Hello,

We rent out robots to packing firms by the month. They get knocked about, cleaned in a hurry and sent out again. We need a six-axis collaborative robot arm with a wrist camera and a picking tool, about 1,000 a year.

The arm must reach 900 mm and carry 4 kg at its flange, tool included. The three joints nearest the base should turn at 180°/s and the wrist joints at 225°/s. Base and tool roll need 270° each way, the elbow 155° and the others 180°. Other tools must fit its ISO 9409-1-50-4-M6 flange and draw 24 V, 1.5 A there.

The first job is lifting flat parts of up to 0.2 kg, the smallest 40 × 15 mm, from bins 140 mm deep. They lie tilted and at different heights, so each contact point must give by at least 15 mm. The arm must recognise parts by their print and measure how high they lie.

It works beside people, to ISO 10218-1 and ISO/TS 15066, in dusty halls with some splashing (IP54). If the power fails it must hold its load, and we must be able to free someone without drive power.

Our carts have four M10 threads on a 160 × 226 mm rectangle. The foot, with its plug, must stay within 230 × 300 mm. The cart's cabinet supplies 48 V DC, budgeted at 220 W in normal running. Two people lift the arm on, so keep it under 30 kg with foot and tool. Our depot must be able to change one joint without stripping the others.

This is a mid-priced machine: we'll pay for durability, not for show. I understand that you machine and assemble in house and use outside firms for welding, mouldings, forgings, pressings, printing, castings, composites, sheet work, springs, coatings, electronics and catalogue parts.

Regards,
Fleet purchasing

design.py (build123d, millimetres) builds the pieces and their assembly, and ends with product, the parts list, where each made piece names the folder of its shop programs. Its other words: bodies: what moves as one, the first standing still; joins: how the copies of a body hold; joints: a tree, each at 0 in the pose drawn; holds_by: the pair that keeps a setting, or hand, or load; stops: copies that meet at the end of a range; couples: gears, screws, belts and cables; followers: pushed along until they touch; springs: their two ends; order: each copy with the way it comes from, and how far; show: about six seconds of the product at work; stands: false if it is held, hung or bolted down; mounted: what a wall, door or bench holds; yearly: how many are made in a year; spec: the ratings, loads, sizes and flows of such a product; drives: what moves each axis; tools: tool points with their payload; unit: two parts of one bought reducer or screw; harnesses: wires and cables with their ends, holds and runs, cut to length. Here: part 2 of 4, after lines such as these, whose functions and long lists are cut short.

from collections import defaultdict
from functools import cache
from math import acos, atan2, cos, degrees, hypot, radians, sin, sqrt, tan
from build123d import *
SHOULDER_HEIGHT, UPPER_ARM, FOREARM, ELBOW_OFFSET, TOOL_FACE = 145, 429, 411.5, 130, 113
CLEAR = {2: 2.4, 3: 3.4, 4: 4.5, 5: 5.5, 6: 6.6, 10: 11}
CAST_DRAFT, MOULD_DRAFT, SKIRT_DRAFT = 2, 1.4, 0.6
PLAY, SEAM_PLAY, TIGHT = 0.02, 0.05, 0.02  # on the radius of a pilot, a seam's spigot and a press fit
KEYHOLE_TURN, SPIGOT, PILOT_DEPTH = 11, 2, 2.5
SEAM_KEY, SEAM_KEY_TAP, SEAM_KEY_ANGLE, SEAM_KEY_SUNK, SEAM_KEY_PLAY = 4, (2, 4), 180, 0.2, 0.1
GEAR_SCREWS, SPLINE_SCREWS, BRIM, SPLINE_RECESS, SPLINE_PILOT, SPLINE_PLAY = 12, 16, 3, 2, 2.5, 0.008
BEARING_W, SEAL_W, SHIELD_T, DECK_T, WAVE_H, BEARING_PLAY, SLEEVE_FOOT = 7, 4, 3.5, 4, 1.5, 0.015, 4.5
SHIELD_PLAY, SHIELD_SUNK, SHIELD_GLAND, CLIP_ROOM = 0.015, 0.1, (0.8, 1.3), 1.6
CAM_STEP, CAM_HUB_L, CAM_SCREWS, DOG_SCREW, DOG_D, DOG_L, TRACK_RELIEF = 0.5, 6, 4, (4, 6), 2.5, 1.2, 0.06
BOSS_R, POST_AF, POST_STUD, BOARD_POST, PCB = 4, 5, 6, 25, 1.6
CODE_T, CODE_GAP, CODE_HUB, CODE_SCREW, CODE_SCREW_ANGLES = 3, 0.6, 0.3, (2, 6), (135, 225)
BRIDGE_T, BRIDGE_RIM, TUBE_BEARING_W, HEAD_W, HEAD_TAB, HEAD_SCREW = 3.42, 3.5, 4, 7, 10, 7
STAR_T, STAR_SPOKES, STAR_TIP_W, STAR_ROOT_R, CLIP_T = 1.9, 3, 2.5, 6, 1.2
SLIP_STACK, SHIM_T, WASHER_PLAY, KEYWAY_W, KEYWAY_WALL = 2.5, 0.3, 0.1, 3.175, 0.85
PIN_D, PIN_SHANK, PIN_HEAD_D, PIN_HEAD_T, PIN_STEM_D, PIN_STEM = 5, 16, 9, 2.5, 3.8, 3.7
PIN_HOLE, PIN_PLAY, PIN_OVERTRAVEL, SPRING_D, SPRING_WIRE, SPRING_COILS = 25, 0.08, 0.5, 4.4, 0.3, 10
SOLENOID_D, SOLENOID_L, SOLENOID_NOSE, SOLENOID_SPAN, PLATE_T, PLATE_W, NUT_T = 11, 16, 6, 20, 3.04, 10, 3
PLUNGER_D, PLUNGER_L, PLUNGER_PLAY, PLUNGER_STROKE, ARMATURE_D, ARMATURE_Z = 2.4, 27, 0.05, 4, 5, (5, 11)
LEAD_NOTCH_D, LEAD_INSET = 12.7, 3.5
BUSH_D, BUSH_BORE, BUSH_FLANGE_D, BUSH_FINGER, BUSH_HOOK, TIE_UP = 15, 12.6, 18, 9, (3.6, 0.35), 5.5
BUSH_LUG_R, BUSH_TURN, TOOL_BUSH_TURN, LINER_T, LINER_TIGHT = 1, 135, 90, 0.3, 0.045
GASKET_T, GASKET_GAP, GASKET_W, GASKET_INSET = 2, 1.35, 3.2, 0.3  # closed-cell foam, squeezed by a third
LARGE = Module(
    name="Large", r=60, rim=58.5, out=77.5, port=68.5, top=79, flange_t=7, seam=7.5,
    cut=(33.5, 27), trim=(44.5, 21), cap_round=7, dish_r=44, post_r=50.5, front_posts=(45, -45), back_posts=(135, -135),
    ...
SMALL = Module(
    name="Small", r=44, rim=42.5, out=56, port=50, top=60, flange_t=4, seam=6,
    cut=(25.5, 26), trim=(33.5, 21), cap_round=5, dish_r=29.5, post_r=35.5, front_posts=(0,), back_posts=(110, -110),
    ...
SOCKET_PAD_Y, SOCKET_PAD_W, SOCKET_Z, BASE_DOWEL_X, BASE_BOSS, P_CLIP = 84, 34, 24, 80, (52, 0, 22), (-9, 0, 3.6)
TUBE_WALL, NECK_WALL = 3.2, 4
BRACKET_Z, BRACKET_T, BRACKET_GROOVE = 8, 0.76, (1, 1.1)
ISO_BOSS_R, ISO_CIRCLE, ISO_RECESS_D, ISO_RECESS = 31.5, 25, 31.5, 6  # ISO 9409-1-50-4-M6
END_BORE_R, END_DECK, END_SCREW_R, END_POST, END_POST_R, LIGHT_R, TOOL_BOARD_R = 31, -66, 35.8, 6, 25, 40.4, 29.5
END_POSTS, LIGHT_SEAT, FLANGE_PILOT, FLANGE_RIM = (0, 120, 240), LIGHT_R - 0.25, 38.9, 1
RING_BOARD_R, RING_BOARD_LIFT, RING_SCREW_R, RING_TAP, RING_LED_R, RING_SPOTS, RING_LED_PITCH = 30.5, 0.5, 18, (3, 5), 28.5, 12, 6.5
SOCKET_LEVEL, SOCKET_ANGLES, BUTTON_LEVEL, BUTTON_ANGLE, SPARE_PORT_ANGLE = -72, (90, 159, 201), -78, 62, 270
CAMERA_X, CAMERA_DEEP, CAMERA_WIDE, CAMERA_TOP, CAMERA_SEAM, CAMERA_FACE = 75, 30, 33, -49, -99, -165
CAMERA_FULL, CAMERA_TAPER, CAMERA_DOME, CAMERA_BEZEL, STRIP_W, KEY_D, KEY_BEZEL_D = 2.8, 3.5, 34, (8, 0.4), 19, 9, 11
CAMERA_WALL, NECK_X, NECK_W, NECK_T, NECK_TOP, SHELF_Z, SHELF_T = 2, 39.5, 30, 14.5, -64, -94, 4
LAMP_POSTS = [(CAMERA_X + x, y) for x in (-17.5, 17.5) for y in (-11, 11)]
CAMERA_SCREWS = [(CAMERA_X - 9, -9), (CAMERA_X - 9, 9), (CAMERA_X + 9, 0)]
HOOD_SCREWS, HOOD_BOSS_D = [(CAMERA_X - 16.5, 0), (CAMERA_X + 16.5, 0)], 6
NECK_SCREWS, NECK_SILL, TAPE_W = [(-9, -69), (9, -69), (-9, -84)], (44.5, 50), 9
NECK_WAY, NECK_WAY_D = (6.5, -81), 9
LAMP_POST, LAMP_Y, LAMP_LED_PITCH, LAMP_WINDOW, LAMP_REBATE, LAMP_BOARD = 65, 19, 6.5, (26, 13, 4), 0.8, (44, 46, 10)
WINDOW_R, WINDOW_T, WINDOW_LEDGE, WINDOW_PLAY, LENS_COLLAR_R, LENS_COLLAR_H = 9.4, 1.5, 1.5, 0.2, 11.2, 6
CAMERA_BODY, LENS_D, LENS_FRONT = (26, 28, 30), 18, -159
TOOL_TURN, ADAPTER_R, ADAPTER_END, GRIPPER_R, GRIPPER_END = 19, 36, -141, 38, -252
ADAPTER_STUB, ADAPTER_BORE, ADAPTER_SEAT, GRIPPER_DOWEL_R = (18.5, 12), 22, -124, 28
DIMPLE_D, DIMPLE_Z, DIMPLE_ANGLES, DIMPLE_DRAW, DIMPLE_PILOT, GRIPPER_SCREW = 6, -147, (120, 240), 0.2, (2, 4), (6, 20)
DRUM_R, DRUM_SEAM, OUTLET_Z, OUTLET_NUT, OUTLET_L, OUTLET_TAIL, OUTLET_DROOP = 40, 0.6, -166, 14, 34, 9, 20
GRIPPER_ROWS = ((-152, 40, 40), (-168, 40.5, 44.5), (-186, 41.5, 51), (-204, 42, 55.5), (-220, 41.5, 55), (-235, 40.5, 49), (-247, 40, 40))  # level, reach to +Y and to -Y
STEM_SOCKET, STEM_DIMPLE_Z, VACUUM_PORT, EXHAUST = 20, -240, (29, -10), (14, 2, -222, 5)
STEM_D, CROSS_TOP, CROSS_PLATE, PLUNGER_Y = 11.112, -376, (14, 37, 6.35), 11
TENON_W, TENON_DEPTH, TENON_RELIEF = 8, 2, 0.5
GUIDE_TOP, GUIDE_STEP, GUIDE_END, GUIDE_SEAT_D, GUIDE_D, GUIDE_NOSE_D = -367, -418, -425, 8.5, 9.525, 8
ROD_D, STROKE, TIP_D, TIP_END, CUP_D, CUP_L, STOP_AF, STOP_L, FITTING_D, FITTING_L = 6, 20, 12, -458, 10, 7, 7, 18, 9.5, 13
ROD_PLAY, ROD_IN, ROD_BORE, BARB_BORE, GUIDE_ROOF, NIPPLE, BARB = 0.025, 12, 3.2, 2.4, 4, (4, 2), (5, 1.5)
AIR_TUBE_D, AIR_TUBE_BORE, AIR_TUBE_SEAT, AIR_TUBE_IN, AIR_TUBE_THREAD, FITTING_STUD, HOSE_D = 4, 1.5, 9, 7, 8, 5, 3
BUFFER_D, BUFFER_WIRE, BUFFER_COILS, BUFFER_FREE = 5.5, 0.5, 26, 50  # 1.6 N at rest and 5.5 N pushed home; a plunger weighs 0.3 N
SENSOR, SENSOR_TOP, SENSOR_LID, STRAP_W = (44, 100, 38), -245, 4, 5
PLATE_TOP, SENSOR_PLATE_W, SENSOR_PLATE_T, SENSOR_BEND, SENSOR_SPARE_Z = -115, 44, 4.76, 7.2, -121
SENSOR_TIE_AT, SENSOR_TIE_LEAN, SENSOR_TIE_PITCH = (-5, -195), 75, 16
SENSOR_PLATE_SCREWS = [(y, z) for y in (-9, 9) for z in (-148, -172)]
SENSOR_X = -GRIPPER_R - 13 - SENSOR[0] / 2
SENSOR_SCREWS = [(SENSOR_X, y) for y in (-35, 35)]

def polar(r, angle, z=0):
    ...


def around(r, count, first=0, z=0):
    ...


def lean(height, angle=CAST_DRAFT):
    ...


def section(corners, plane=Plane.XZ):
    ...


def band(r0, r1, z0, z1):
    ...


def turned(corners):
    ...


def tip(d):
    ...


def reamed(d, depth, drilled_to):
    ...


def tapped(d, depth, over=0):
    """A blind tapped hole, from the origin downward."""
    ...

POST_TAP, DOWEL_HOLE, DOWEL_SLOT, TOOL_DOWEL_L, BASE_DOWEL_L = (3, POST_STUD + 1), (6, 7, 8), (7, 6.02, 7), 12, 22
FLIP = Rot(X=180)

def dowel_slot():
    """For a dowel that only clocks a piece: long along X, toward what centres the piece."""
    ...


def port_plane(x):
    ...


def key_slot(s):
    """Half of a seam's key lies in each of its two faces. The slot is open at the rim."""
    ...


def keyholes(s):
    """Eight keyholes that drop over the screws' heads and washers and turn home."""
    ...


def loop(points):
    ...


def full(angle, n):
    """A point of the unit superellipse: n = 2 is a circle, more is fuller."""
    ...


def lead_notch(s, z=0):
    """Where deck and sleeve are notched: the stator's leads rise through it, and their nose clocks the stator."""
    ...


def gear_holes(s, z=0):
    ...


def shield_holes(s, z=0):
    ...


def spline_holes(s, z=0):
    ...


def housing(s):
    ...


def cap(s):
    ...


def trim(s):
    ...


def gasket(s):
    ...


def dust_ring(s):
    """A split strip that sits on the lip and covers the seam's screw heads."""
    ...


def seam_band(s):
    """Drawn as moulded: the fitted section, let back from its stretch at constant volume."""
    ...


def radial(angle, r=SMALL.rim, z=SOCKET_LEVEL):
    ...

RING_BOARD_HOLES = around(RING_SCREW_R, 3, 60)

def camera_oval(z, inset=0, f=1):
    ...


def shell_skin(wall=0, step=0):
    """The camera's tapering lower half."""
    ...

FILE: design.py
LAMP_BOARD_Z, SHELL_FLOOR = SHELF_Z - LAMP_POST, CAMERA_FACE + CAMERA_WALL
LAMPS = [(CAMERA_X, way * LAMP_Y) for way in (1, -1)]


def face_openings():
    """One for the lens, and one for the lamp on each side of it."""
    with BuildPart() as part:
        with BuildSketch(Plane((CAMERA_X, 0, SHELL_FLOOR))):
            Circle(WINDOW_R - WINDOW_LEDGE)
        extrude(amount=-CAMERA_WALL, taper=-MOULD_DRAFT)
        with BuildSketch(Plane.XY.offset(SHELL_FLOOR - LAMP_REBATE)):
            with Locations(LAMPS):
                RectangleRounded(*LAMP_WINDOW)
            offset(amount=-WINDOW_LEDGE)
        extrude(amount=LAMP_REBATE - CAMERA_WALL, taper=-MOULD_DRAFT)
    return part.part


def make_camera_shell():
    """Black inside. A collar round the lens and its window screens them from the lamp."""
    bore, slope = WINDOW_R + WINDOW_PLAY, lean(LENS_COLLAR_H, MOULD_DRAFT)
    with BuildPart() as part:
        add(shell_skin())
        split(bisect_by=Plane.XY.offset(CAMERA_FACE + CAMERA_BEZEL[0]))
        add(shell_skin(step=CAMERA_BEZEL[1]))  # the bezel round the face is set in
        add(shell_skin(CAMERA_WALL), mode=Mode.SUBTRACT)
        for way in (1, -1):  # a flute down each side
            top, foot = Vector(CAMERA_X - 19, way * 32.2, CAMERA_SEAM - 9), Vector(CAMERA_X - 16.5, way * 28.7, CAMERA_FACE - 2)
            add(Plane(foot, z_dir=top - foot) * turned([(0, 0), (3.4, 0), (3.2, (top - foot).length, 1.5), (0, (top - foot).length)]), mode=Mode.SUBTRACT)
        with Locations([(x, y, CAMERA_FACE) for x, y in LAMP_POSTS]):  # wells for the four screws
            seat = LAMP_BOARD_Z - PCB - CAMERA_FACE
            add(turned([(0, 1), (5.4, 1), (5.2, seat), (0, seat)]))
            add(turned([(0, 0), (3.8, 0), (3.7, seat - 1.8), (1.7, seat - 1.8), (1.7, seat), (0, seat)]), mode=Mode.SUBTRACT)
        with Locations((CAMERA_X, 0, SHELL_FLOOR)):
            add(turned([(bore, 0), (LENS_COLLAR_R, 0), (LENS_COLLAR_R - slope, LENS_COLLAR_H), (bore + slope, LENS_COLLAR_H)]))
        with BuildSketch(Plane.XY.offset(SHELL_FLOOR)):
            with Locations(LAMPS):
                RectangleRounded(*LAMP_WINDOW)
            offset(amount=WINDOW_PLAY)
        extrude(amount=-LAMP_REBATE, taper=MOULD_DRAFT, mode=Mode.SUBTRACT)
        add(face_openings(), mode=Mode.SUBTRACT)
    return part.part


def camera_bracket_outline():
    end = CAMERA_X + 23
    sill = [(NECK_SILL[0], SHELF_Z), (NECK_SILL[0], CAMERA_SEAM), (NECK_SILL[1], CAMERA_SEAM), (NECK_SILL[1], SHELF_Z)]  # carries the gasket across the hood's notch
    return [(NECK_X, SHELF_Z), *sill, (end, SHELF_Z), (end, SHELF_Z + SHELF_T), (NECK_X + NECK_T, SHELF_Z + SHELF_T), (NECK_X + NECK_T, NECK_TOP), (NECK_X, NECK_TOP)]


NECK_SEAT = NECK_X + 5


def make_camera_bracket():
    with BuildPart() as part:
        extrude(section(camera_bracket_outline()), NECK_W / 2, both=True)
        with Locations([Pos(0, y, z) * port_plane(NECK_X + NECK_T).location for y, z in NECK_SCREWS]):
            CounterBoreHole(CLEAR[3] / 2, 3, NECK_X + NECK_T - NECK_SEAT, NECK_T)
        with Locations(Pos(0, *NECK_WAY) * port_plane(NECK_X + NECK_T).location):
            Hole(NECK_WAY_D / 2, NECK_T)
        for spots, d in ((LAMP_POSTS, 3), (CAMERA_SCREWS + HOOD_SCREWS, CLEAR[3])):
            with Locations([(x, y, SHELF_Z) for x, y in spots]):
                Hole(d / 2, SHELF_T)
    return part.part


def make_camera_gasket():
    with BuildPart() as part:
        extrude(Face(camera_oval(0, GASKET_INSET), [camera_oval(0, GASKET_INSET + GASKET_W)]), GASKET_T, dir=(0, 0, 1))
    return part.part


def make_camera_window():
    return turned(band(0, WINDOW_R, 0, WINDOW_T))


def make_lamp_window():
    with BuildPart() as part:
        with BuildSketch():
            RectangleRounded(*LAMP_WINDOW)
        extrude(amount=WINDOW_T)
    return part.part


def lamp_board_outline():
    with BuildSketch() as sketch:
        RectangleRounded(*LAMP_BOARD)
        Circle(LENS_COLLAR_R + 0.5, mode=Mode.SUBTRACT)
    return sketch.sketch


def tool_board_outline():
    """Seen from its parts, which face the flange."""
    with BuildSketch() as sketch:
        Circle(TOOL_BOARD_R)
        for a in SOCKET_ANGLES:
            SlotCenterPoint(polar(TOOL_BOARD_R + 2, -a), polar(TOOL_BOARD_R - 2.5, -a), 8, mode=Mode.SUBTRACT)
        add(bush_hole(TOOL_BUSH_TURN), mode=Mode.SUBTRACT)
    return sketch.sketch


def bare_board(outline, holes):
    with BuildPart() as part:
        extrude(outline, PCB)
        with Locations(holes):
            Hole(1.6)
    return part.part


LAMP_SOCKET, RING_SOCKET = (0, -16.5), (-6, 19)
LAMP_BOARD_HOLES = [(x - CAMERA_X, y) for x, y in LAMP_POSTS]
# data; tool sockets for gripper, digital and analogue lines; button; the camera's keys and lamp; the light ring
TOOL_SOCKETS = {"J1": (0, 14), "J2": (0, -13), "J3": (-14, -7.5), "J4": (-14, 7), "J5": (9, -15), "J6": (14, -3), "J7": (-11.5, 15)}
TOOL_BOARD_HOLES = [polar(END_POST_R, a) for a in END_POSTS]


def make_lamp_board():
    return bare_board(lamp_board_outline(), LAMP_BOARD_HOLES)


def make_light_ring_board():
    return bare_board(Circle(RING_BOARD_R), RING_BOARD_HOLES)


def make_tool_board():
    return bare_board(tool_board_outline(), TOOL_BOARD_HOLES)


# ================================================================ made pieces inside a joint, all
def flange_section(s):
    face, back = -s.out, s.flange_t - s.out
    return [(s.tube_seat / 2, face - SPIGOT), (s.pilot - SEAM_PLAY, face - SPIGOT, 0.4), (s.pilot - SEAM_PLAY, face), (s.rim, face, 0.3), (s.rim, back, 0.1), (s.hub, back),
            (s.hub, s.spline_z + SPLINE_PILOT, 0.3), (s.spline_r + PLAY, s.spline_z + SPLINE_PILOT, 0.4), (s.spline_r + PLAY, s.spline_z), (s.flex_r + 1.5, s.spline_z),
            (s.flex_r + 1.5, s.spline_z - 1), (s.seal_r, s.spline_z - 1, 0.4), (s.seal_r, s.seal_z), (s.tube_seat / 2, s.seal_z)]


def sink_d(d):
    """The counterbore for a socket head."""
    return {2: 4.3, 3: 6, 4: 7.5, 6: 11}[d]


def output_flange(s):
    d = s.spline_screw[0]
    with BuildPart() as part:
        revolve(section(flange_section(s)), Axis.Z)
        extrude(Pos(Z=-s.out) * keyholes(s), s.flange_t, mode=Mode.SUBTRACT)
        extrude(Pos(Z=-s.out) * key_slot(s), s.key_depth, mode=Mode.SUBTRACT)
        with Locations([Pos(p) * FLIP for p in spline_holes(s, -s.out - SPIGOT)]):
            CounterBoreHole(CLEAR[d] / 2, sink_d(d) / 2, s.spline_seat + s.out + SPIGOT, 16)
    return part.part


def shield_section(s):
    """It holds the fixed bearing (J7) between a shoulder and a circlip. A tenth thinner than its seat, so that the flexspline's brim clamps on the housing."""
    top, foot, seal, boss = s.shoulder + SHIELD_T, s.shoulder + SHIELD_SUNK, s.motor_seal_z - SEAL_W, s.bearing_r + 3
    rim, seat, ledge = s.shield_r - SHIELD_PLAY, s.bearing_r + 0.002, s.bearing_r - 1.4
    return [(s.shaft_r + 1, seal - 1.2), (boss, seal - 1.2, 0.5), (boss, foot), (rim, foot, 0.3), (rim, top, 0.3), (seat, top, 0.4), (seat, s.front_bearing),
            (ledge, s.front_bearing), (ledge, s.motor_seal_z), (s.seal_r, s.motor_seal_z, 0.3), (s.seal_r, seal), (s.shaft_r + 1, seal)]


def shield_grooves(s):
    """For the rim's O-ring and the bearing's circlip, as radius, from and to."""
    (deep, wide), (d, t, _) = SHIELD_GLAND, s.bore_clip
    clip = s.front_bearing + BEARING_W
    return (s.shield_r - SHIELD_PLAY - deep, s.shield_seal_z - wide / 2, s.shield_seal_z + wide / 2), (d / 2, clip, clip + t + 0.1)


def bearing_shield(s):
    gland, clip = shield_grooves(s)
    with BuildPart() as part:
        revolve(section(shield_section(s)), Axis.Z)
        revolve(section(band(s.shield_r, *gland)), Axis.Z, mode=Mode.SUBTRACT)
        revolve(section(band(s.bearing_r, *clip)), Axis.Z, mode=Mode.SUBTRACT)
        with Locations([Pos(p) * FLIP for p in shield_holes(s, s.shoulder + SHIELD_SUNK)]):
            CounterSinkHole(CLEAR[s.shield_screw[0]] / 2, s.shield_sink / 2, SHIELD_T, 90)
    return part.part


def shaft_seats(s):
    """What is ground, as radius, from and to: the cam's seat, the motor seal's track, which the front bearing passes freely, and the two bearings' k5."""
    seat = s.shaft_r + 0.005
    return [(s.shaft_r - CAM_STEP, s.seal_z + 0.7, s.cam_top), (s.shaft_r - TRACK_RELIEF, s.cam_top, s.front_bearing - CLIP_T),
            (seat, s.front_bearing, s.front_bearing + BEARING_W), (seat, s.ceiling, s.shaft_top)]


def shaft_grooves(s):
    """DIN 471, under the front bearing and over the brake, as radius, from and to."""
    return [(s.shaft_r - 0.5, top - CLIP_T - 0.1, top) for top in (s.front_bearing, s.clip_z + CLIP_T)]


def shaft_section(s, stock=0):
    (cam, foot, _), (track, _, track_end), (seat, _, shoulder), _ = [(r + stock, z0, z1) for r, z0, z1 in shaft_seats(s)]
    middle, ramp = s.shaft_r + 1.5, 4 * (track - cam)  # the seal's lip climbs to its track at 1 in 4
    return [(s.shaft_bore / 2, foot), (cam, foot, 0.4 + stock), (cam, s.cam_top + 4 * stock), (track, s.cam_top + 4 * stock + ramp), (track, track_end), (seat, s.front_bearing),
            (seat, shoulder), (middle, shoulder), (middle, s.stack_z - 3), (middle + 0.9, s.stack_z - 3), (middle + 0.9, s.stack_z - 1), (middle, s.stack_z - 1),
            (middle, s.ceiling, 0.3), (seat, s.ceiling), (seat, s.shaft_top, 0.4 + stock), (s.shaft_bore / 2, s.shaft_top)]


def dog_screws(s):
    """Where the dog points of the cam hub's two screws enter the shaft."""
    return [radial(a, s.shaft_r - CAM_STEP, s.spline_top + CAM_HUB_L / 2) for a in (0, 180)]


def cam_holes(s, z=0):
    return around(s.cam_circle, CAM_SCREWS, 45, z)


def keyway_floor(s):
    return s.shaft_bore / 2 + KEYWAY_WALL


def motor_shaft(s):
    with BuildPart() as part:
        revolve(section(shaft_section(s)), Axis.Z)
        for groove in shaft_grooves(s):
            revolve(section(band(s.shaft_r + 1, *groove)), Axis.Z, mode=Mode.SUBTRACT)
        with Locations(dog_screws(s)):
            Hole(DOG_D / 2, 3)
        with BuildSketch(port_plane(keyway_floor(s))):  # for the brake washer's tab
            SlotCenterPoint((s.shaft_top, 0), (s.washer_z, 0), KEYWAY_W)
        extrude(amount=s.shaft_r, mode=Mode.SUBTRACT)
    return part.part


def cam_hub_section(s):
    bore = s.shaft_r - CAM_STEP + 0.01
    return [(bore, s.spline_top), (s.cam_hub_r, s.spline_top, 0.3), (s.cam_hub_r, s.cam_top), (bore, s.cam_top)]


def cam_hub(s):
    """It stays on the shaft and passes through the flexspline; the wave generator is screwed to its face from the toothed end."""
    with BuildPart() as part:
        revolve(section(cam_hub_section(s)), Axis.Z)
        with Locations(dog_screws(s)):
            Hole(DOG_SCREW[0] / 2, s.cam_hub_r - s.shaft_r + 1)
        with Locations(cam_holes(s, s.cam_top)):
            Hole(s.cam_screw[0] / 2)
    return part.part


def cable_tube_section(s):
    """Pressed into the output flange, and carried by a bearing at the encoder."""
    foot, bore, seat, r, neck = -s.out - SPIGOT, s.tube_bore / 2, s.tube_seat / 2 + TIGHT, s.tube_d / 2, s.tube_bearing[0] / 2 - 0.003
    return [(bore, foot, 0.5), (seat, foot, 0.3), (seat, s.seal_z), (r, s.seal_z), (r, s.tube_bearing_z), (neck, s.tube_bearing_z), (neck, s.tube_top, 0.3), (bore, s.tube_top, 0.5)]


def head_window(s, play=0):
    with BuildSketch() as sketch:
        with Locations((0, 1 - s.code_r)):
            SlotCenterToCenter(2, HEAD_W + play, rotation=90)
    return sketch.sketch


def bridge_outline(s):
    hub, end, span = s.tube_bearing[1] / 2 + BRIDGE_RIM, BOSS_R + 0.5, s.head_bosses[0][1]
    sine = (hub - end) / span
    flank = [(r * sqrt(1 - sine**2), y + r * sine) for r, y in ((hub, 0), (end, span))]
    with BuildSketch() as sketch:
        Polygon(*flank, *[(-x, y) for x, y in flank[::-1]], align=None)
        mirror(about=Plane.XZ)
        Circle(hub)
        with Locations(s.head_bosses):
            Circle(end)
            Circle(CLEAR[3] / 2, mode=Mode.SUBTRACT)
        add(head_window(s, 0.2), mode=Mode.SUBTRACT)
    return sketch.sketch


def encoder_bridge(s):
    """One plate holds the cable tube's bearing and the read head, so that the output ring runs true to its sensor."""
    with BuildPart() as part:
        extrude(bridge_outline(s), BRIDGE_T, dir=(0, 0, 1))
        Hole(s.tube_bearing[1] / 2)
        with Locations(s.head_screw):
            Hole(1.5)
    return part.part


def collar_section(s):
    foot, bore = s.ceiling + BEARING_W, s.shaft_r + PLAY
    return [(bore, foot, 0.3), (s.shaft_r + 1.6, foot), (s.shaft_r + 1.6, foot + 1), (s.shaft_r + 2.5, foot + 1), (s.shaft_r + 2.5, s.star_z), (bore, s.star_z, 0.3)]


def brake_star(s):
    """Three spokes leave the pin 5.8 and 4.4 ms to rise at full speed, which it meets only if the supply breaks.

    They taper, so that they spring along their length when it stops them, with under 80% of the hardened strip's elastic limit.
    """
    hub, reach = s.star_r, s.pin_r - 2.5
    with BuildPart() as part:
        with BuildSketch() as star:
            Circle(hub)
            with PolarLocations(0, STAR_SPOKES):
                Polygon((hub - 1, -s.spoke_w / 2), (reach, -STAR_TIP_W / 2), (reach, STAR_TIP_W / 2), (hub - 1, s.spoke_w / 2), align=None)
            fillet([v for v in star.vertices() if Vector(v).length < reach - 1], STAR_ROOT_R)
            Circle(s.shaft_r + 0.15, mode=Mode.SUBTRACT)
        extrude(amount=STAR_T)
    return part.part


def brake_washer(s):
    """Its tab turns it with the shaft, so that both faces of the star rub."""
    with BuildPart() as part:
        with BuildSketch():
            Circle(s.star_r)
            Circle(s.shaft_r + WASHER_PLAY, mode=Mode.SUBTRACT)
            with Locations((keyway_floor(s) + WASHER_PLAY, 0)):
                Rectangle(2, KEYWAY_W - 2 * WASHER_PLAY, align=(Align.MIN, Align.CENTER))
        extrude(amount=s.washer_t)
    return part.part


BRAKE_PIN_SECTION = [(0, -PIN_SHANK), (PIN_D / 2 - PIN_PLAY, -PIN_SHANK, 0.2), (PIN_D / 2 - PIN_PLAY, 0), (PIN_HEAD_D / 2, 0), (PIN_HEAD_D / 2, PIN_HEAD_T, 0.1),
                     (PIN_STEM_D / 2, PIN_HEAD_T), (PIN_STEM_D / 2, PIN_HEAD_T + PIN_STEM, 0.2), (0, PIN_HEAD_T + PIN_STEM)]
SPRING_FITTED, SPRING_FREE = PIN_HOLE - PIN_SHANK + PIN_OVERTRAVEL, 20.5  # 1.3 N with the pin down, 0.9 N with it up; pin and plunger weigh 0.05 N


def make_brake_pin():
    """The housing alone guides it and takes the star's blow; the solenoid's plunger only pushes on its flat top."""
    return turned(BRAKE_PIN_SECTION)


def make_brake_spring():
    return turned(band(SPRING_D / 2 - SPRING_WIRE, SPRING_D / 2, 0, SPRING_FITTED))


def seam_key(s):
    """A screw in the thread at its outer end draws it out of its slot, so that the seam can be turned open."""
    with BuildPart() as part:
        with BuildSketch():
            SlotCenterPoint((s.key_l, 0), (SEAM_KEY / 2, 0), SEAM_KEY)
            Rectangle(2 * s.key_l, 2 * SEAM_KEY, mode=Mode.INTERSECT)
        extrude(amount=SEAM_KEY / 2, both=True)
        add(port_plane(s.key_l) * tapped(*SEAM_KEY_TAP), mode=Mode.SUBTRACT)
    return part.part


def solenoid_plate_outline():
    with BuildSketch() as sketch:
        with Locations((-1.5, 0)):
            SlotCenterToCenter(SOLENOID_SPAN, PLATE_W, rotation=90)
        Circle(6.2)
        with Locations([(-1.5, way * SOLENOID_SPAN / 2) for way in (1, -1)]):
            Circle(CLEAR[3] / 2, mode=Mode.SUBTRACT)
    return sketch.sketch


def make_solenoid_plate():
    with BuildPart() as part:
        extrude(solenoid_plate_outline(), PLATE_T)
        Hole(3)  # M6 x 0.75
    return part.part


def notch_at(s, angle, z=0):
    """Where wires come up through the rim of a drive board."""
    return polar(s.board_r - 4.5, angle, z)


def drive_board_outline(s):
    with BuildSketch() as sketch:
        Circle(s.board_r)
        for a, width in ((s.port_notch, 12), (-s.port_notch, 8), (s.encoder_notch, 6)):
            SlotCenterPoint(polar(s.board_r, a), notch_at(s, a), width, mode=Mode.SUBTRACT)
        SlotCenterPoint((-s.board_r, 0), (-s.pin_r, 0), SOLENOID_D + 2, mode=Mode.SUBTRACT)
        add(bush_hole(BUSH_TURN), mode=Mode.SUBTRACT)
    return sketch.sketch


def post_spots(s, z=0):
    return [polar(s.post_r, a, z) for a in s.front_posts + s.back_posts]


def bush_hole(turn=0):
    """Its two notches take the bush's lugs, so that a twisting harness can't turn it."""
    with BuildSketch() as sketch:
        Circle(BUSH_D / 2)
        with Locations(around(BUSH_D / 2, 2, turn)):
            Circle(BUSH_LUG_R + 0.1)
    return sketch.sketch


def hook_windows():
    with BuildSketch() as sketch:
        Rectangle(BUSH_HOOK[0] + 0.6, BUSH_FLANGE_D + 2)
        Circle(BUSH_D / 2, mode=Mode.SUBTRACT)
    return sketch.sketch


def cable_bush(panel):
    """Snaps into a hole that a harness passes; the harness is tied to its finger."""
    bore, seat, catch, foot = BUSH_BORE / 2, BUSH_D / 2, -panel - 0.05, -panel - 1
    with BuildPart() as hooks:
        revolve(section([(bore, foot), (seat - 0.15, foot), (seat + BUSH_HOOK[1], catch), (bore, catch)]), Axis.Z)
        Box(BUSH_HOOK[0], BUSH_FLANGE_D, 10, mode=Mode.INTERSECT)
    with BuildPart() as part:
        revolve(section([(bore, foot), (seat, foot, 0.3), (seat, 0), (BUSH_FLANGE_D / 2, 0), (BUSH_FLANGE_D / 2, 1.3), (bore, 1.3, 0.3)]), Axis.Z)
        extrude(hook_windows(), 2, mode=Mode.SUBTRACT)
        add(hooks.part)
        with Locations(around(seat, 2)):
            Cylinder(BUSH_LUG_R, panel + 0.5, align=(Align.CENTER, Align.CENTER, Align.MAX))
        with BuildSketch(Plane.XY.offset(1.3)):
            with Locations((-bore - 1.3, 0)):
                RectangleRounded(1.8, 4.6, 0.6)
        extrude(amount=BUSH_FINGER - 1.3, taper=1)
    return part.part


def make_cable_bush():
    return cable_bush(PCB)


def make_tube_bush():
    return cable_bush(BRACKET_T)


def tube_bracket(s):
    """An open ring that springs into the tube's groove, with an arm for the bush."""
    neck = s.hub - NECK_WALL
    with BuildPart() as part:
        with BuildSketch():
            SlotArc(Edge.make_circle(neck + BRACKET_GROOVE[0] - 2, start_angle=35, end_angle=325), 4)
            Rectangle(neck - 1, 8, align=(Align.MAX, Align.CENTER))
            Circle(BUSH_FLANGE_D / 2 + 2)
            add(bush_hole(), mode=Mode.SUBTRACT)
        extrude(amount=BRACKET_T)
    return part.part


# ================================================================ made pieces of the picking tool
ADAPTER_SECTION = [(ADAPTER_BORE / 2, ADAPTER_END - ADAPTER_STUB[1]), (ADAPTER_STUB[0], ADAPTER_END - ADAPTER_STUB[1], 0.8), (ADAPTER_STUB[0], ADAPTER_END),
                   (GRIPPER_R - 0.5, ADAPTER_END, 1), (GRIPPER_R - 0.5, ADAPTER_SEAT, 1), (ADAPTER_R, ADAPTER_SEAT), (ADAPTER_R, -TOOL_FACE, 1),
                   (ISO_RECESS_D / 2 - PLAY, -TOOL_FACE), (ISO_RECESS_D / 2 - PLAY, 4 - TOOL_FACE, 0.5), (ADAPTER_BORE / 2, 4 - TOOL_FACE)]
DIMPLES = [radial(TOOL_TURN + a, ADAPTER_STUB[0], DIMPLE_Z) for a in DIMPLE_ANGLES]
GRIPPER_DOWEL = polar(GRIPPER_DOWEL_R, TOOL_TURN, ADAPTER_END)


def make_tool_adapter():
    """A dowel clocks the gripper; its two cone-point screws bear on the lower side of their dimples and draw it against the face."""
    with BuildPart() as part:
        revolve(section(ADAPTER_SECTION), Axis.Z)
        with Locations(DIMPLES):
            CounterSinkHole(DIMPLE_PILOT[0] / 2, DIMPLE_D / 2, DIMPLE_PILOT[1], 90)
        add(Pos(GRIPPER_DOWEL) * FLIP * reamed(*DOWEL_HOLE), mode=Mode.SUBTRACT)
        with Locations([Pos(p) * FLIP for p in around(ISO_CIRCLE, 4, 45, ADAPTER_END)]):
            CounterBoreHole(CLEAR[6] / 2, sink_d(6) / 2, ADAPTER_SEAT - ADAPTER_END, 30)
        add(Pos(ISO_CIRCLE, 0, -TOOL_FACE) * dowel_slot(), mode=Mode.SUBTRACT)
    return part.part


def bent_strip(plane, corner, leg, toe, t, radius):
    """Section of a sheet that comes down a leg and turns a right angle into a toe; corner is the outside one."""
    (x, z), way = corner, 1 if toe > 0 else -1
    with BuildSketch(plane) as sketch:
        with BuildLine():
            Polyline((x, z), (x + toe, z), (x + toe, z + t), (x + way * t, z + t), (x + way * t, z + leg), (x, z + leg), close=True)
        make_face()
        fillet(sketch.vertices().sort_by_distance((x + way * t, z + t))[0], radius)
        fillet(sketch.vertices().sort_by_distance((x, z))[0], radius + t)
    return sketch.sketch


STEM_END, CROSS_BOTTOM, ROD_TOP = CROSS_TOP - TENON_DEPTH, CROSS_TOP - CROSS_PLATE[2], GUIDE_END + ROD_IN
STEM_SECTION = [(0, STEM_END), (STEM_D / 2, STEM_END, 0.4), (STEM_D / 2, GRIPPER_END + STEM_SOCKET, 0.8), (0, GRIPPER_END + STEM_SOCKET)]
STEM_TAP, STEM_DIMPLE = (4, 10), radial(0, STEM_D / 2, STEM_DIMPLE_Z)
GUIDE_SPOTS = around(PLUNGER_Y, 2, 90, CROSS_TOP)


def make_stem():
    """A cone-point screw in its dimple clocks it and draws it home in the gripper; its tenon keys the cross plate."""
    with BuildPart() as part:
        revolve(section(STEM_SECTION), Axis.Z)
        with BuildSketch(Plane.XY.offset(STEM_END)):
            Circle(STEM_D)
            Rectangle(STEM_D + 1, TENON_W - 2 * SEAM_PLAY, mode=Mode.SUBTRACT)
        extrude(amount=TENON_DEPTH + TENON_RELIEF, mode=Mode.SUBTRACT)
        add(Pos(Z=STEM_END) * FLIP * tapped(*STEM_TAP), mode=Mode.SUBTRACT)
        with Locations(STEM_DIMPLE):
            CounterSinkHole(DIMPLE_PILOT[0] / 2, DIMPLE_D / 2, DIMPLE_PILOT[1], 90)
    return part.part


def cross_plate_outline():
    with BuildSketch() as sketch:
        SlotOverall(CROSS_PLATE[1], CROSS_PLATE[0], rotation=90)
    return sketch.sketch


def make_cross_plate():
    with BuildPart() as part:
        extrude(Pos(Z=CROSS_BOTTOM) * cross_plate_outline(), CROSS_PLATE[2])
        with Locations((0, 0, CROSS_TOP)):
            Box(CROSS_PLATE[0], TENON_W, 2 * TENON_DEPTH, mode=Mode.SUBTRACT)
            Hole(CLEAR[STEM_TAP[0]] / 2)
        with Locations(GUIDE_SPOTS):
            Hole(GUIDE_SEAT_D / 2)
    return part.part


GUIDE_EYE_D, GUIDE_MOUTH_D = AIR_TUBE_D + 0.2, ROD_D + 0.4
GUIDE_SECTION = [(GUIDE_EYE_D / 2, GUIDE_END), (GUIDE_NOSE_D / 2, GUIDE_END, 0.2), (GUIDE_NOSE_D / 2, GUIDE_STEP), (GUIDE_D / 2, GUIDE_STEP, 0.4), (GUIDE_D / 2, CROSS_BOTTOM),
                 (GUIDE_SEAT_D / 2 + TIGHT, CROSS_BOTTOM), (GUIDE_SEAT_D / 2 + TIGHT, GUIDE_TOP, 0.6), (GUIDE_EYE_D / 2, GUIDE_TOP)]
GUIDE_BORE = (ROD_D, ROD_IN + STROKE + 2, GUIDE_TOP - GUIDE_ROOF - GUIDE_END)
BUFFER_FITTED = GUIDE_TOP - GUIDE_ROOF - ROD_TOP


def make_plunger_guide():
    """Pressed into the cross plate from below, up to its shoulder; it houses the spring."""
    with BuildPart() as part:
        revolve(section(GUIDE_SECTION), Axis.Z)
        add(Pos(Z=GUIDE_END) * FLIP * reamed(*GUIDE_BORE), mode=Mode.SUBTRACT)
        with Locations(Pos(Z=GUIDE_END) * FLIP):
            CounterSinkHole(ROD_D / 2, GUIDE_MOUTH_D / 2, 1, 90)
    return part.part


TIP_TOP, BARB_TOP, BARB_END = GUIDE_END - STROKE, TIP_END - NIPPLE[1], TIP_END - NIPPLE[1] - BARB[1]

CUP_PLUNGER_SECTION = [(BARB_BORE / 2, BARB_END), (BARB[0] / 2, BARB_END, 0.5), (BARB[0] / 2, BARB_TOP), (NIPPLE[0] / 2, BARB_TOP), (NIPPLE[0] / 2, TIP_END),
                       (TIP_D / 2, TIP_END, 0.6), (TIP_D / 2, TIP_TOP, 1.5), (ROD_D / 2 - ROD_PLAY, TIP_TOP), (ROD_D / 2 - ROD_PLAY, ROD_TOP, 0.2),
                       (ROD_BORE / 2, ROD_TOP), (ROD_BORE / 2, TIP_TOP), (BARB_BORE / 2, TIP_TOP - tip(ROD_BORE - BARB_BORE))]
AIR_TUBE_HOLE = (AIR_TUBE_D + 0.03, AIR_TUBE_SEAT, AIR_TUBE_SEAT + 1)
AIR_TUBE_SECTION = [(AIR_TUBE_BORE / 2, ROD_TOP - AIR_TUBE_SEAT), (AIR_TUBE_D / 2, ROD_TOP - AIR_TUBE_SEAT), (AIR_TUBE_D / 2, GUIDE_TOP + AIR_TUBE_IN, 0.5),
                    (AIR_TUBE_BORE / 2, GUIDE_TOP + AIR_TUBE_IN)]


def make_cup_plunger():
    """Hollow from the cup's barb to the air tube; its head meets the guide at the end of the stroke."""
    with BuildPart() as part:
        revolve(section(CUP_PLUNGER_SECTION), Axis.Z)
        add(Pos(Z=ROD_TOP) * reamed(*AIR_TUBE_HOLE), mode=Mode.SUBTRACT)
    return part.part


def make_air_tube():
    return turned(AIR_TUBE_SECTION)


def make_plunger_spring():
    return turned(band(BUFFER_D / 2 - BUFFER_WIRE, BUFFER_D / 2, 0, BUFFER_FITTED))


def make_sensor_bracket():
    t = SENSOR_PLATE_T
    with BuildPart() as part:
        extrude(bent_strip(Plane.XZ, (-GRIPPER_R, SENSOR_TOP), PLATE_TOP - SENSOR_TOP, -20, t, SENSOR_BEND), SENSOR_PLATE_W / 2, both=True)
        with BuildSketch(Plane.XY.offset(SENSOR_TOP)):
            with Locations((SENSOR_X, 0)):
                RectangleRounded(*SENSOR[:2], 2)
        extrude(amount=t)
        with Locations([(x, y, SENSOR_TOP) for x, y in SENSOR_SCREWS]):
            Hole(CLEAR[4] / 2, 5)
        with Locations([Pos(-GRIPPER_R, y, z) * Rot(Y=90) for y, z in SENSOR_PLATE_SCREWS + SENSOR_PLATE_SPARES]):
            Hole(CLEAR[4] / 2, 5)
    return part.part


SENSOR_TIES = [Pos(-GRIPPER_R - SENSOR_PLATE_T, *SENSOR_TIE_AT) * Rot(X=-SENSOR_TIE_LEAN) * Pos(Z=side * SENSOR_TIE_PITCH / 2) for side in (-1, 1)]
SENSOR_PLATE_SPARES = [tuple((tie * Pos(Y=y)).position)[1:] for tie in SENSOR_TIES for y in (-5, 5)] + [(y, SENSOR_SPARE_Z) for y in (-15, -5, 5, 15)]


# ================================================================ the two sizes of each joint piece
def make_large_housing():
    return housing(LARGE)


def make_small_housing():
    return housing(SMALL)


def make_large_cap():
    return cap(LARGE)


def make_small_cap():
    return cap(SMALL)


def make_large_trim():
    return trim(LARGE)


def make_small_trim():
    return trim(SMALL)


def make_large_gasket():
    return gasket(LARGE)


def make_small_gasket():
    return gasket(SMALL)


def make_large_dust_ring():
    return dust_ring(LARGE)


def make_small_dust_ring():
    return dust_ring(SMALL)


def make_large_seam_band():
    return seam_band(LARGE)


def make_small_seam_band():
    return seam_band(SMALL)


def make_large_output_flange():
    return output_flange(LARGE)


def make_small_output_flange():
    return output_flange(SMALL)


def make_large_bearing_shield():
    return bearing_shield(LARGE)


def make_small_bearing_shield():
    return bearing_shield(SMALL)


def make_large_motor_shaft():
    return motor_shaft(LARGE)


def make_small_motor_shaft():
    return motor_shaft(SMALL)


def make_large_cable_tube():
    return turned(cable_tube_section(LARGE))


def make_small_cable_tube():
    return turned(cable_tube_section(SMALL))


def make_large_encoder_bridge():
    return encoder_bridge(LARGE)


def make_small_encoder_bridge():
    return encoder_bridge(SMALL)


def make_large_brake_collar():
    return turned(collar_section(LARGE))


def make_small_brake_collar():
    return turned(collar_section(SMALL))


def make_large_brake_star():
    return brake_star(LARGE)


def make_small_brake_star():
    return brake_star(SMALL)


def make_large_brake_washer():
    return brake_washer(LARGE)


def make_small_brake_washer():
    return brake_washer(SMALL)


def make_large_cam_hub():
    return cam_hub(LARGE)


def make_small_cam_hub():
    return cam_hub(SMALL)


def make_large_seam_key():
    return seam_key(LARGE)


def make_small_seam_key():
    return seam_key(SMALL)


def make_large_drive_board():
    return bare_board(drive_board_outline(LARGE), post_spots(LARGE))


def make_small_drive_board():
    return bare_board(drive_board_outline(SMALL), post_spots(SMALL))


def make_large_tube_bracket():
    return tube_bracket(LARGE)


def make_small_tube_bracket():
    return tube_bracket(SMALL)


# ================================================================ bought parts of a joint, all
def stator(s):
    r, top = s.stator_r - 0.03, s.stack_z + s.stack
    with BuildPart() as part:
        revolve(section([(s.rotor_r + 0.5, s.stack_z), (r, s.stack_z), (r, top, 0.3), (s.rotor_r + 0.5, top)]), Axis.Z)
        with BuildSketch(Plane.XY.offset(s.stator_z)):
            with PolarLocations((s.rotor_r + s.stator_r) / 2, 18):
                Rectangle(s.stator_r - s.rotor_r - 4, 0.35 * s.rotor_r)
        extrude(amount=s.stack + 2 * s.winding)
        with BuildSketch(Plane.XY.offset(top)):  # the moulded nose; the leads leave its top, and go ahead of it through the seat
            with Locations(lead_notch(s)):
                Circle(LEAD_NOTCH_D / 2 - 0.25)
            Circle(s.stator_r - 0.4, mode=Mode.INTERSECT)
        extrude(amount=s.lead_z - top)
    return part.part


def rotor(s):
    with BuildPart() as part:
        with BuildSketch(Plane.XY.offset(s.stack_z - 1)):
            Circle(s.rotor_r)
            with PolarLocations(s.rotor_r, 16):
                Rectangle(3, 1, mode=Mode.SUBTRACT)
            Circle(s.shaft_r + 1.5 + PLAY, mode=Mode.SUBTRACT)
        extrude(amount=s.stack + 2)
    return part.part


def wave_generator(s):
    bore, r, d = s.shaft_r - CAM_STEP + 0.01, s.flex_r - 0.65, s.cam_screw[0]
    with BuildPart() as part:
        revolve(section([(bore, s.cam_z), (r, s.cam_z, 0.3), (r, s.spline_top, 0.3), (bore, s.spline_top, 0.1)]), Axis.Z)
        with Locations([Pos(p) * FLIP for p in cam_holes(s, s.cam_z)]):
            CounterBoreHole(CLEAR[d] / 2, sink_d(d) / 2, s.cam_sink, s.spline_w)
    return part.part


def make_cam_set_screw():
    """Its origin is at the root of its dog point."""
    d, length = DOG_SCREW
    with BuildPart() as part:
        add(Pos(Z=length - DOG_L) * screw("ISO4026", d, length - DOG_L))
        Cylinder(DOG_D / 2 - PLAY, DOG_L, align=(Align.CENTER, Align.CENTER, Align.MAX))
    return part.part


def flexspline(s):
    brim, z, foot = s.shield_r - 2.5, s.shoulder, s.spline_z + 0.3
    with BuildPart() as part:
        revolve(section([(s.flex_r - 0.6, foot), (s.flex_r, foot), (s.flex_r, z - 2), (brim, z - 2), (brim, z - BRIM), (s.gear_r - PLAY, z - BRIM), (s.gear_r - PLAY, z, 0.4),
                         (brim, z), (brim, z - 1.4), (s.flex_r - 0.6, z - 1.4)]), Axis.Z)
        with Locations(gear_holes(s, z)):
            Hole(CLEAR[s.gear_screw[0]] / 2)
    return part.part


def circular_spline(s):
    with BuildPart() as part:
        revolve(section([(s.flex_r + 0.05, s.spline_z), (s.spline_r, s.spline_z, 0.4), (s.spline_r, s.spline_top, 0.3), (s.flex_r + 0.05, s.spline_top)]), Axis.Z)
        with Locations(spline_holes(s, s.spline_top)):
            Hole(CLEAR[s.spline_screw[0]] / 2)
    return part.part


def raceway(s, r):
    z = s.shoulder - BRIM - s.outer_w / 2
    return [(r, z - 3), (r + 2.5, z), (r, z + 3)]


def roller_inner(s):
    """Its ground recess centres the circular spline."""
    top, foot, recess = s.shoulder - BRIM - 0.8, s.spline_top - SPLINE_RECESS, s.spline_r + SPLINE_PLAY
    with BuildPart() as part:
        revolve(section([(s.flex_r + 1.5, s.spline_top), (recess, s.spline_top), (recess, foot, 0.3), (s.race_r, foot), *raceway(s, s.race_r), (s.race_r, top),
                         (s.flex_r + 1.5, top)]), Axis.Z)
        with Locations(spline_holes(s, s.spline_top)):
            Hole(s.spline_screw[0] / 2, 10)
    return part.part


def roller_outer(s):
    top, r = s.shoulder - BRIM, s.race_r + 0.04
    with BuildPart() as part:
        revolve(section([(r, top - s.outer_w), *raceway(s, r), (r, top), (s.gear_r - PLAY, top, 0.4), (s.gear_r - PLAY, top - s.outer_w)]), Axis.Z)
        with Locations(gear_holes(s, top)):
            Hole(CLEAR[s.gear_screw[0]] / 2)
    return part.part


def ball_track(r, width):
    return [(r, 0.3 * width), (r + 0.2 * width, 0.5 * width), (r, 0.7 * width)]


def ball_inner(bore, outside, width):
    r = (2 * bore + outside) / 6 - 0.1
    return turned([(bore / 2, 0, 0.2), (r, 0), *ball_track(r, width), (r, width), (bore / 2, width, 0.2)])


def ball_outer(bore, outside, width):
    """With its two shields, which lie a little under its faces."""
    r, land, low = (2 * bore + outside) / 6, (bore + 2 * outside) / 6, 0.3
    return turned([(r, low), (land, low), (land, 0), (outside / 2, 0, 0.2), (outside / 2, width, 0.2), (land, width), (land, width - low), (r, width - low), *ball_track(r, width)[::-1]])


def lip_seal(s, r):
    return turned([(r + 0.6, 0), (s.seal_r, 0, 0.3), (s.seal_r, SEAL_W, 0.3), (s.seal_r - 0.9, SEAL_W), (s.seal_r - 0.9, 1), (r + 1.3, 1), (r + 1.3, 3.5), (r + 0.4, 3.5), (r, 3), (r, 2.5)])


def circlip(s):
    with BuildPart() as part:
        revolve(section(band(s.shaft_r - 0.5, 1.19 * s.shaft_r, 0, CLIP_T)), Axis.Z, 340)
    return part.part


def bore_circlip(s):
    """Two turns of flat wire without lugs: it is wound into its groove beside the shaft."""
    d, t, wide = s.bore_clip
    return turned(band(d / 2 - wide, d / 2, 0, t))


def disc_spring(s):
    """As fitted: its outer edge presses on the brake washer, its inner edge on the shim under the circlip."""
    outside, bore, t = s.disc
    return turned([(outside / 2, 0), (outside / 2, t), (bore / 2, s.disc_fitted), (bore / 2, s.disc_fitted - t)])


def brake_shim(s):
    return turned(band(s.shaft_r + 0.05, s.star_r, 0, SHIM_T))


def tube_liner(s):
    """It stands out of the cable tube's foot, so that no wire touches a steel edge."""
    return turned(band(s.tube_bore / 2 - LINER_T, s.tube_bore / 2 + LINER_TIGHT, -s.out - SPIGOT - 0.4, s.tube_top))


def read_head(s):
    """A sensor on each side, between the two code rings; its tab is screwed under the bridge."""
    with BuildPart() as part:
        extrude(head_window(s), BRIDGE_T)
        with Locations((0, -s.code_r - CODE_GAP)):
            Box(HEAD_TAB, HEAD_TAB - CODE_GAP, PCB, align=(Align.CENTER, Align.MAX, Align.MAX))
        with Locations(s.head_screw):
            Hole(1.6)
    return part.part


def code_screws(bore):
    return [radial(a, bore / 2, CODE_T / 2) for a in CODE_SCREW_ANGLES]


def code_ring(s, bore, hub=0):
    """Two set screws hold it, so that it comes off for service."""
    r = bore / 2 + 0.01
    foot = [(r, -hub), (r + 0.9, -hub), (r + 0.9, 0)] if hub else [(r, 0)]
    with BuildPart() as part:
        revolve(section(foot + [(s.code_r, 0), (s.code_r, CODE_T), (r, CODE_T)]), Axis.Z)
        with Locations(code_screws(bore)):
            Hole(CODE_SCREW[0] / 2, s.code_r - r + 1)
    return part.part


def make_solenoid():
    bore, chamber, pole, back = PLUNGER_D / 2 + PLUNGER_PLAY, ARMATURE_D / 2 + PLUNGER_PLAY, ARMATURE_Z[0], ARMATURE_Z[1] + PLUNGER_STROKE
    return turned([(bore, -SOLENOID_NOSE), (3, -SOLENOID_NOSE), (3, 0), (SOLENOID_D / 2, 0), (SOLENOID_D / 2, SOLENOID_L, 0.5), (bore, SOLENOID_L),
                   (bore, back), (chamber, back), (chamber, pole), (bore, pole)])


def make_solenoid_plunger():
    """Pulled in, with its armature on the pole; its origin is the solenoid's."""
    r, end, (foot, top) = PLUNGER_D / 2, -SOLENOID_NOSE - LARGE.pin_lift, ARMATURE_Z
    return turned([(0, end), (r, end, 0.5), (r, foot), (ARMATURE_D / 2, foot), (ARMATURE_D / 2, top), (r, top), (r, end + PLUNGER_L), (0, end + PLUNGER_L)])


def make_solenoid_nut():
    with BuildPart() as part:
        with BuildSketch():
            RegularPolygon(5, 6, major_radius=False)
            Circle(3, mode=Mode.SUBTRACT)
        extrude(amount=NUT_T)
    return part.part


def o_ring(bore, cord):
    with BuildPart() as part:
        Torus((bore + cord) / 2, cord / 2)
    return part.part


def post(length):
    """A hexagon spacer with an M3 stud below and an M3 thread above."""
    with BuildPart() as part:
        with BuildSketch():
            RegularPolygon(POST_AF / 2, 6, major_radius=False)
        extrude(amount=length)
        Cylinder(1.5, POST_STUD, align=(Align.CENTER, Align.CENTER, Align.MAX))
        with Locations((0, 0, length)):
            Hole(1.5, min(8, length - 1))
    return part.part


def screw(kind, d, length):
    head_d, head_h, key = {"ISO4762": {2: (3.8, 2, 1.5), 3: (5.5, 3, 2.5), 4: (7, 4, 3), 6: (10, 6, 5), 10: (16, 10, 8)}, "ISO7380": {3: (5.7, 1.65, 2), 4: (7.6, 2.2, 2.5)},
                           "ISO4017": {3: (5.5, 2, 0), 5: (8, 3.5, 0)}, "ISO4026": {2: (0, 0, 0.9), 4: (0, 0, 2), 6: (0, 0, 3)}, "ISO10642": {3: (6.72, 0, 2), 4: (8.96, 0, 2.5)},
                           "TAPPING": {2.9: (5.5, 2.4, 2)}}[kind][d]
    with BuildPart() as part:
        revolve(section([(0, 0), (d / 2, 0), (d / 2, -length, 0.12 * d), (0, -length)]), Axis.Z)
        if kind == "ISO4017":
            with BuildSketch():
                RegularPolygon(head_d / 2, 6, major_radius=False)
            extrude(amount=head_h)
        elif kind == "ISO10642":
            revolve(section([(0, 0), (head_d / 2, 0), (0, -head_d / 2)]), Axis.Z)
        elif head_d:
            revolve(section([(0, 0), (head_d / 2, 0), (head_d / 2, head_h, head_h * (0.1 if kind == "ISO4762" else 0.6)), (0, head_h)]), Axis.Z)
        if key:
            with BuildSketch(Plane.XY.offset(head_h)):
                RegularPolygon(key / 2, 6, major_radius=False)
            extrude(amount=-0.6 * key, mode=Mode.SUBTRACT)
    return part.part


def seam_screw(s):
    """Its origin is under its captive washer."""
    d, t = s.seam_washer
    with BuildPart() as part:
        add(Pos(Z=t) * screw("ISO4017", *s.seam_screw))
        Cylinder(d / 2, t, align=(Align.CENTER, Align.CENTER, Align.MIN))
    return part.part


def dowel(length):
    return turned([(0, 0), (DOWEL_HOLE[0] / 2, 0, 0.5), (DOWEL_HOLE[0] / 2, length, 0.5), (0, length)])


# ================================================================ bought parts of base, end module and tool
def make_base_socket():
    return turned([(0, -12), (10, -12, 0.8), (10, 0), (13, 0), (13, 4, 0.5), (11.5, 4), (11.5, 18, 0.5), (0, 18)])


BASE_PLUG_END = 52


def make_base_plug():
    return turned([(0, 18), (11.5, 18), (11.5, 9), (13.5, 9, 0.5), (13.5, 26, 1), (12, 26), (12, 42), (9, BASE_PLUG_END), (0, BASE_PLUG_END)])


def make_p_clip():
    with BuildPart() as part:
        with Locations((P_CLIP[0], 0)):
            Box(14, 8, 2, align=(Align.MIN, Align.CENTER, Align.MIN))
        with Locations(Pos(P_CLIP) * Rot(X=90)):
            Cylinder(3.5, 8)
            Hole(2.4)
        Hole(CLEAR[3] / 2)
    return part.part


SOCKET_L = 9


def make_tool_socket():
    with BuildPart() as part:
        add(make_blanking_plug())
        with Locations((0, 0, 2)):
            Hole(3, 6)
    return part.part


def make_blanking_plug():
    with BuildPart() as part:
        with BuildSketch():
            RegularPolygon(5.5, 6, major_radius=False)
        extrude(amount=2)
        Cylinder(4, SOCKET_L, align=(Align.CENTER, Align.CENTER, Align.MAX))
    return part.part


def make_tool_button():
    return turned([(0, -SOCKET_L), (4, -SOCKET_L), (4, 0), (6, 0), (6, 1.5, 0.8), (4.2, 1.5), (4.2, 1), (3.8, 1), (3.8, 2, 0.4), (0, 2)])


PLUG_OUT, PLUG_DOWN = 15, 20


def make_tool_plug():
    with BuildPart() as part:
        revolve(section([(0, -4), (3, -4), (3, 2), (4.8, 2), (4.8, PLUG_OUT + 5, 1.5), (0, PLUG_OUT + 5)]), Axis.Z)
        with Locations(Pos(Z=PLUG_OUT) * Rot(Y=-90)):
            Cone(4.5, 3.2, PLUG_DOWN, align=(Align.CENTER, Align.CENTER, Align.MIN))
    return part.part


def make_camera_key():
    body, bezel = KEY_D / 2 - 0.05, KEY_BEZEL_D / 2
    return turned([(0, -6), (body, -6), (body, 0), (bezel, 0), (bezel, 0.6, 0.4), (body - 0.3, 0.6), (body - 0.3, 0), (body - 0.7, 0), (body - 0.7, 0.7, 0.3), (0, 0.7)])


def make_neck_tape():
    inner = [(NECK_W / 2, CAMERA_SEAM), (NECK_W / 2, NECK_TOP)]
    outer = [(NECK_W / 2 + GASKET_T, NECK_TOP + GASKET_T), (NECK_W / 2 + GASKET_T, CAMERA_SEAM)]
    side = outer + inner
    with BuildPart() as part:
        extrude(section(side + [(-y, z) for y, z in side[::-1]], Plane.YZ.offset(NECK_X + NECK_T)), TAPE_W, dir=(-1, 0, 0))
    return part.part


def make_camera():
    with BuildPart() as part:
        with Locations((CAMERA_X, 0, SHELF_Z)):
            Box(*CAMERA_BODY, align=(Align.CENTER, Align.CENTER, Align.MAX))
            Cylinder(LENS_D / 2, SHELF_Z - LENS_FRONT, align=(Align.CENTER, Align.CENTER, Align.MAX))
        with Locations([(x, y, SHELF_Z) for x, y in CAMERA_SCREWS]):
            Hole(1.5, 6)
    return part.part


CONE_TIP_R = 0.75
CONE_REACH = DIMPLE_DRAW + CONE_TIP_R + GRIPPER_SCREW[1] - DIMPLE_D / 2
GRIPPER_SCREWS = [radial(a, ADAPTER_STUB[0] + CONE_REACH, DIMPLE_Z - DIMPLE_DRAW) for a in DIMPLE_ANGLES]
STEM_SCREW = radial(0, STEM_D / 2 + CONE_REACH, STEM_DIMPLE_Z + DIMPLE_DRAW)
OUTLET = radial(90, DRUM_R - 0.5, OUTLET_Z) * Rot(Z=90 - OUTLET_DROOP)


def make_gripper_set_screw():
    d, length = GRIPPER_SCREW
    with BuildPart() as part:
        add(screw("ISO4026", d, length))
        revolve(section([(CONE_TIP_R, -length), (d, -length), (d, d - CONE_TIP_R - length)]), Axis.Z, mode=Mode.SUBTRACT)
    return part.part


def gripper_ring(z, left, right):
    """Round on the outlet's side; on the other it swells over the pump."""
    return loop([(DRUM_R * u, DRUM_R * v + ((left if v > 0 else right) - DRUM_R) * v**3, z) for u, v in (full(t, 2) for t in range(0, 360, 15))])


def make_gripper():
    """Pump, release valve and pressure sensor lie inside; its two ports take the hoses."""
    top, foot, (vent_l, vent_w, vent_z, vent_pitch) = GRIPPER_ROWS[0][0], GRIPPER_ROWS[-1][0], EXHAUST
    with BuildPart() as part:
        add(Solid.make_loft([gripper_ring(*row) for row in GRIPPER_ROWS]))
        revolve(section([(0, ADAPTER_END), (DRUM_R, ADAPTER_END, 1), (DRUM_R, top, DRUM_SEAM), (0, top)]), Axis.Z)
        revolve(section([(0, foot), (DRUM_R, foot, DRUM_SEAM), (DRUM_R, GRIPPER_END, 1), (0, GRIPPER_END)]), Axis.Z)
        split(bisect_by=Plane.YZ.offset(-GRIPPER_R))  # a flat for the sensor's bracket
        with Locations((-GRIPPER_R, *SENSOR_TIE_AT)):  # a recess where the cable's ties pass
            Box(6, SENSOR_TIE_PITCH + 10, 20, mode=Mode.SUBTRACT)
        with BuildSketch(Plane.YZ.offset(DRUM_R - 3)):  # the pump's exhaust
            with Locations((0, vent_z)), GridLocations(0, vent_pitch, 1, 3):
                SlotOverall(vent_l, vent_w)
        extrude(amount=4, mode=Mode.SUBTRACT)
        with Locations(OUTLET * Pos(Z=2)):
            CounterBoreHole(4, 6.5, 2, SOCKET_L + 3)
        with Locations((0, 0, ADAPTER_END)):
            Hole(ADAPTER_STUB[0] + PLAY, ADAPTER_STUB[1] + 1)
        with Locations(Pos(Z=GRIPPER_END) * FLIP):
            CounterSinkHole(STEM_D / 2 + PLAY, STEM_D / 2 + 0.5, STEM_SOCKET, 90)
        with Locations(*GRIPPER_SCREWS, STEM_SCREW):
            Hole(GRIPPER_SCREW[0] / 2, GRIPPER_SCREW[1])
        add(Pos(GRIPPER_DOWEL_R, 0, ADAPTER_END) * dowel_slot(), mode=Mode.SUBTRACT)
        with Locations([Pos(-GRIPPER_R, y, z) * Rot(Y=90) for y, z in SENSOR_PLATE_SCREWS]):
            Hole(2, 9)
        with Locations([Rot(Z=turn) * Pos(*VACUUM_PORT, GRIPPER_END) for turn in (0, 180)]):
            Cylinder(FITTING_D / 2 - 1, 2)
            Hole(HOSE_D / 2, FITTING_L)
    return part.part


def make_gripper_gland():
    with BuildPart() as part:
        add(make_blanking_plug())
        revolve(section([(0, 2), (3.8, 2), (3.8, 4), (4.8, 4, 0.5), (4.8, OUTLET_NUT, 1), (0, OUTLET_NUT)]), Axis.Z)
        with Locations((0, 0, OUTLET_NUT)):
            Hole(3, 6)
    return part.part


def make_gripper_boot():
    """The angled strain relief that is moulded on the gripper's cable."""
    with BuildPart() as part:
        revolve(section([(0, OUTLET_NUT - 6), (3, OUTLET_NUT - 6), (3, OUTLET_NUT), (5.2, OUTLET_NUT, 1), (5.2, OUTLET_NUT + 9, 0.6), (4.3, OUTLET_NUT + 9),
                         (4.3, OUTLET_L, 1.5), (0, OUTLET_L)]), Axis.Z)
        with Locations(Pos(Z=OUTLET_L - 5) * Rot(Y=-90)):
            Cone(3.6, 2.6, OUTLET_TAIL, align=(Align.CENTER, Align.CENTER, Align.MIN))
    return part.part


def make_plunger_stop():
    with BuildPart() as part:
        with BuildSketch():
            RegularPolygon(STOP_AF / 2, 6, major_radius=False)
            Circle(AIR_TUBE_D / 2, mode=Mode.SUBTRACT)
        extrude(amount=STOP_L)
    return part.part


def make_hose_fitting():
    r, stud, bore, collar = FITTING_D / 2, AIR_TUBE_D / 2, AIR_TUBE_BORE / 2, FITTING_L - 1.2
    return turned([(bore, -FITTING_STUD), (stud, -FITTING_STUD, 0.4), (stud, 0), (r, 0, 1.2), (r, collar - 1, 0.6), (r - 2, collar - 1), (r - 2, collar), (r - 0.5, collar),
                   (r - 0.5, FITTING_L, 0.4), (HOSE_D / 2, FITTING_L), (HOSE_D / 2, 2), (bore, 2)])


def make_suction_cup():
    """Its neck is stretched over the plunger's barb."""
    neck, barb, lip, waist = NIPPLE[0] / 2 - 0.1, BARB[0] / 2 - 0.1, TIP_END - CUP_L, BARB_END - 1
    return turned([(neck, TIP_END), (3.8, TIP_END, 0.3), (3.8, BARB_END), (3, waist), (CUP_D / 2, lip + 0.4), (CUP_D / 2, lip), (CUP_D / 2 - 0.4, lip), (BARB_BORE / 2, waist - 0.3),
                   (BARB_BORE / 2, BARB_END), (barb, BARB_END), (barb, BARB_TOP), (neck, BARB_TOP)])
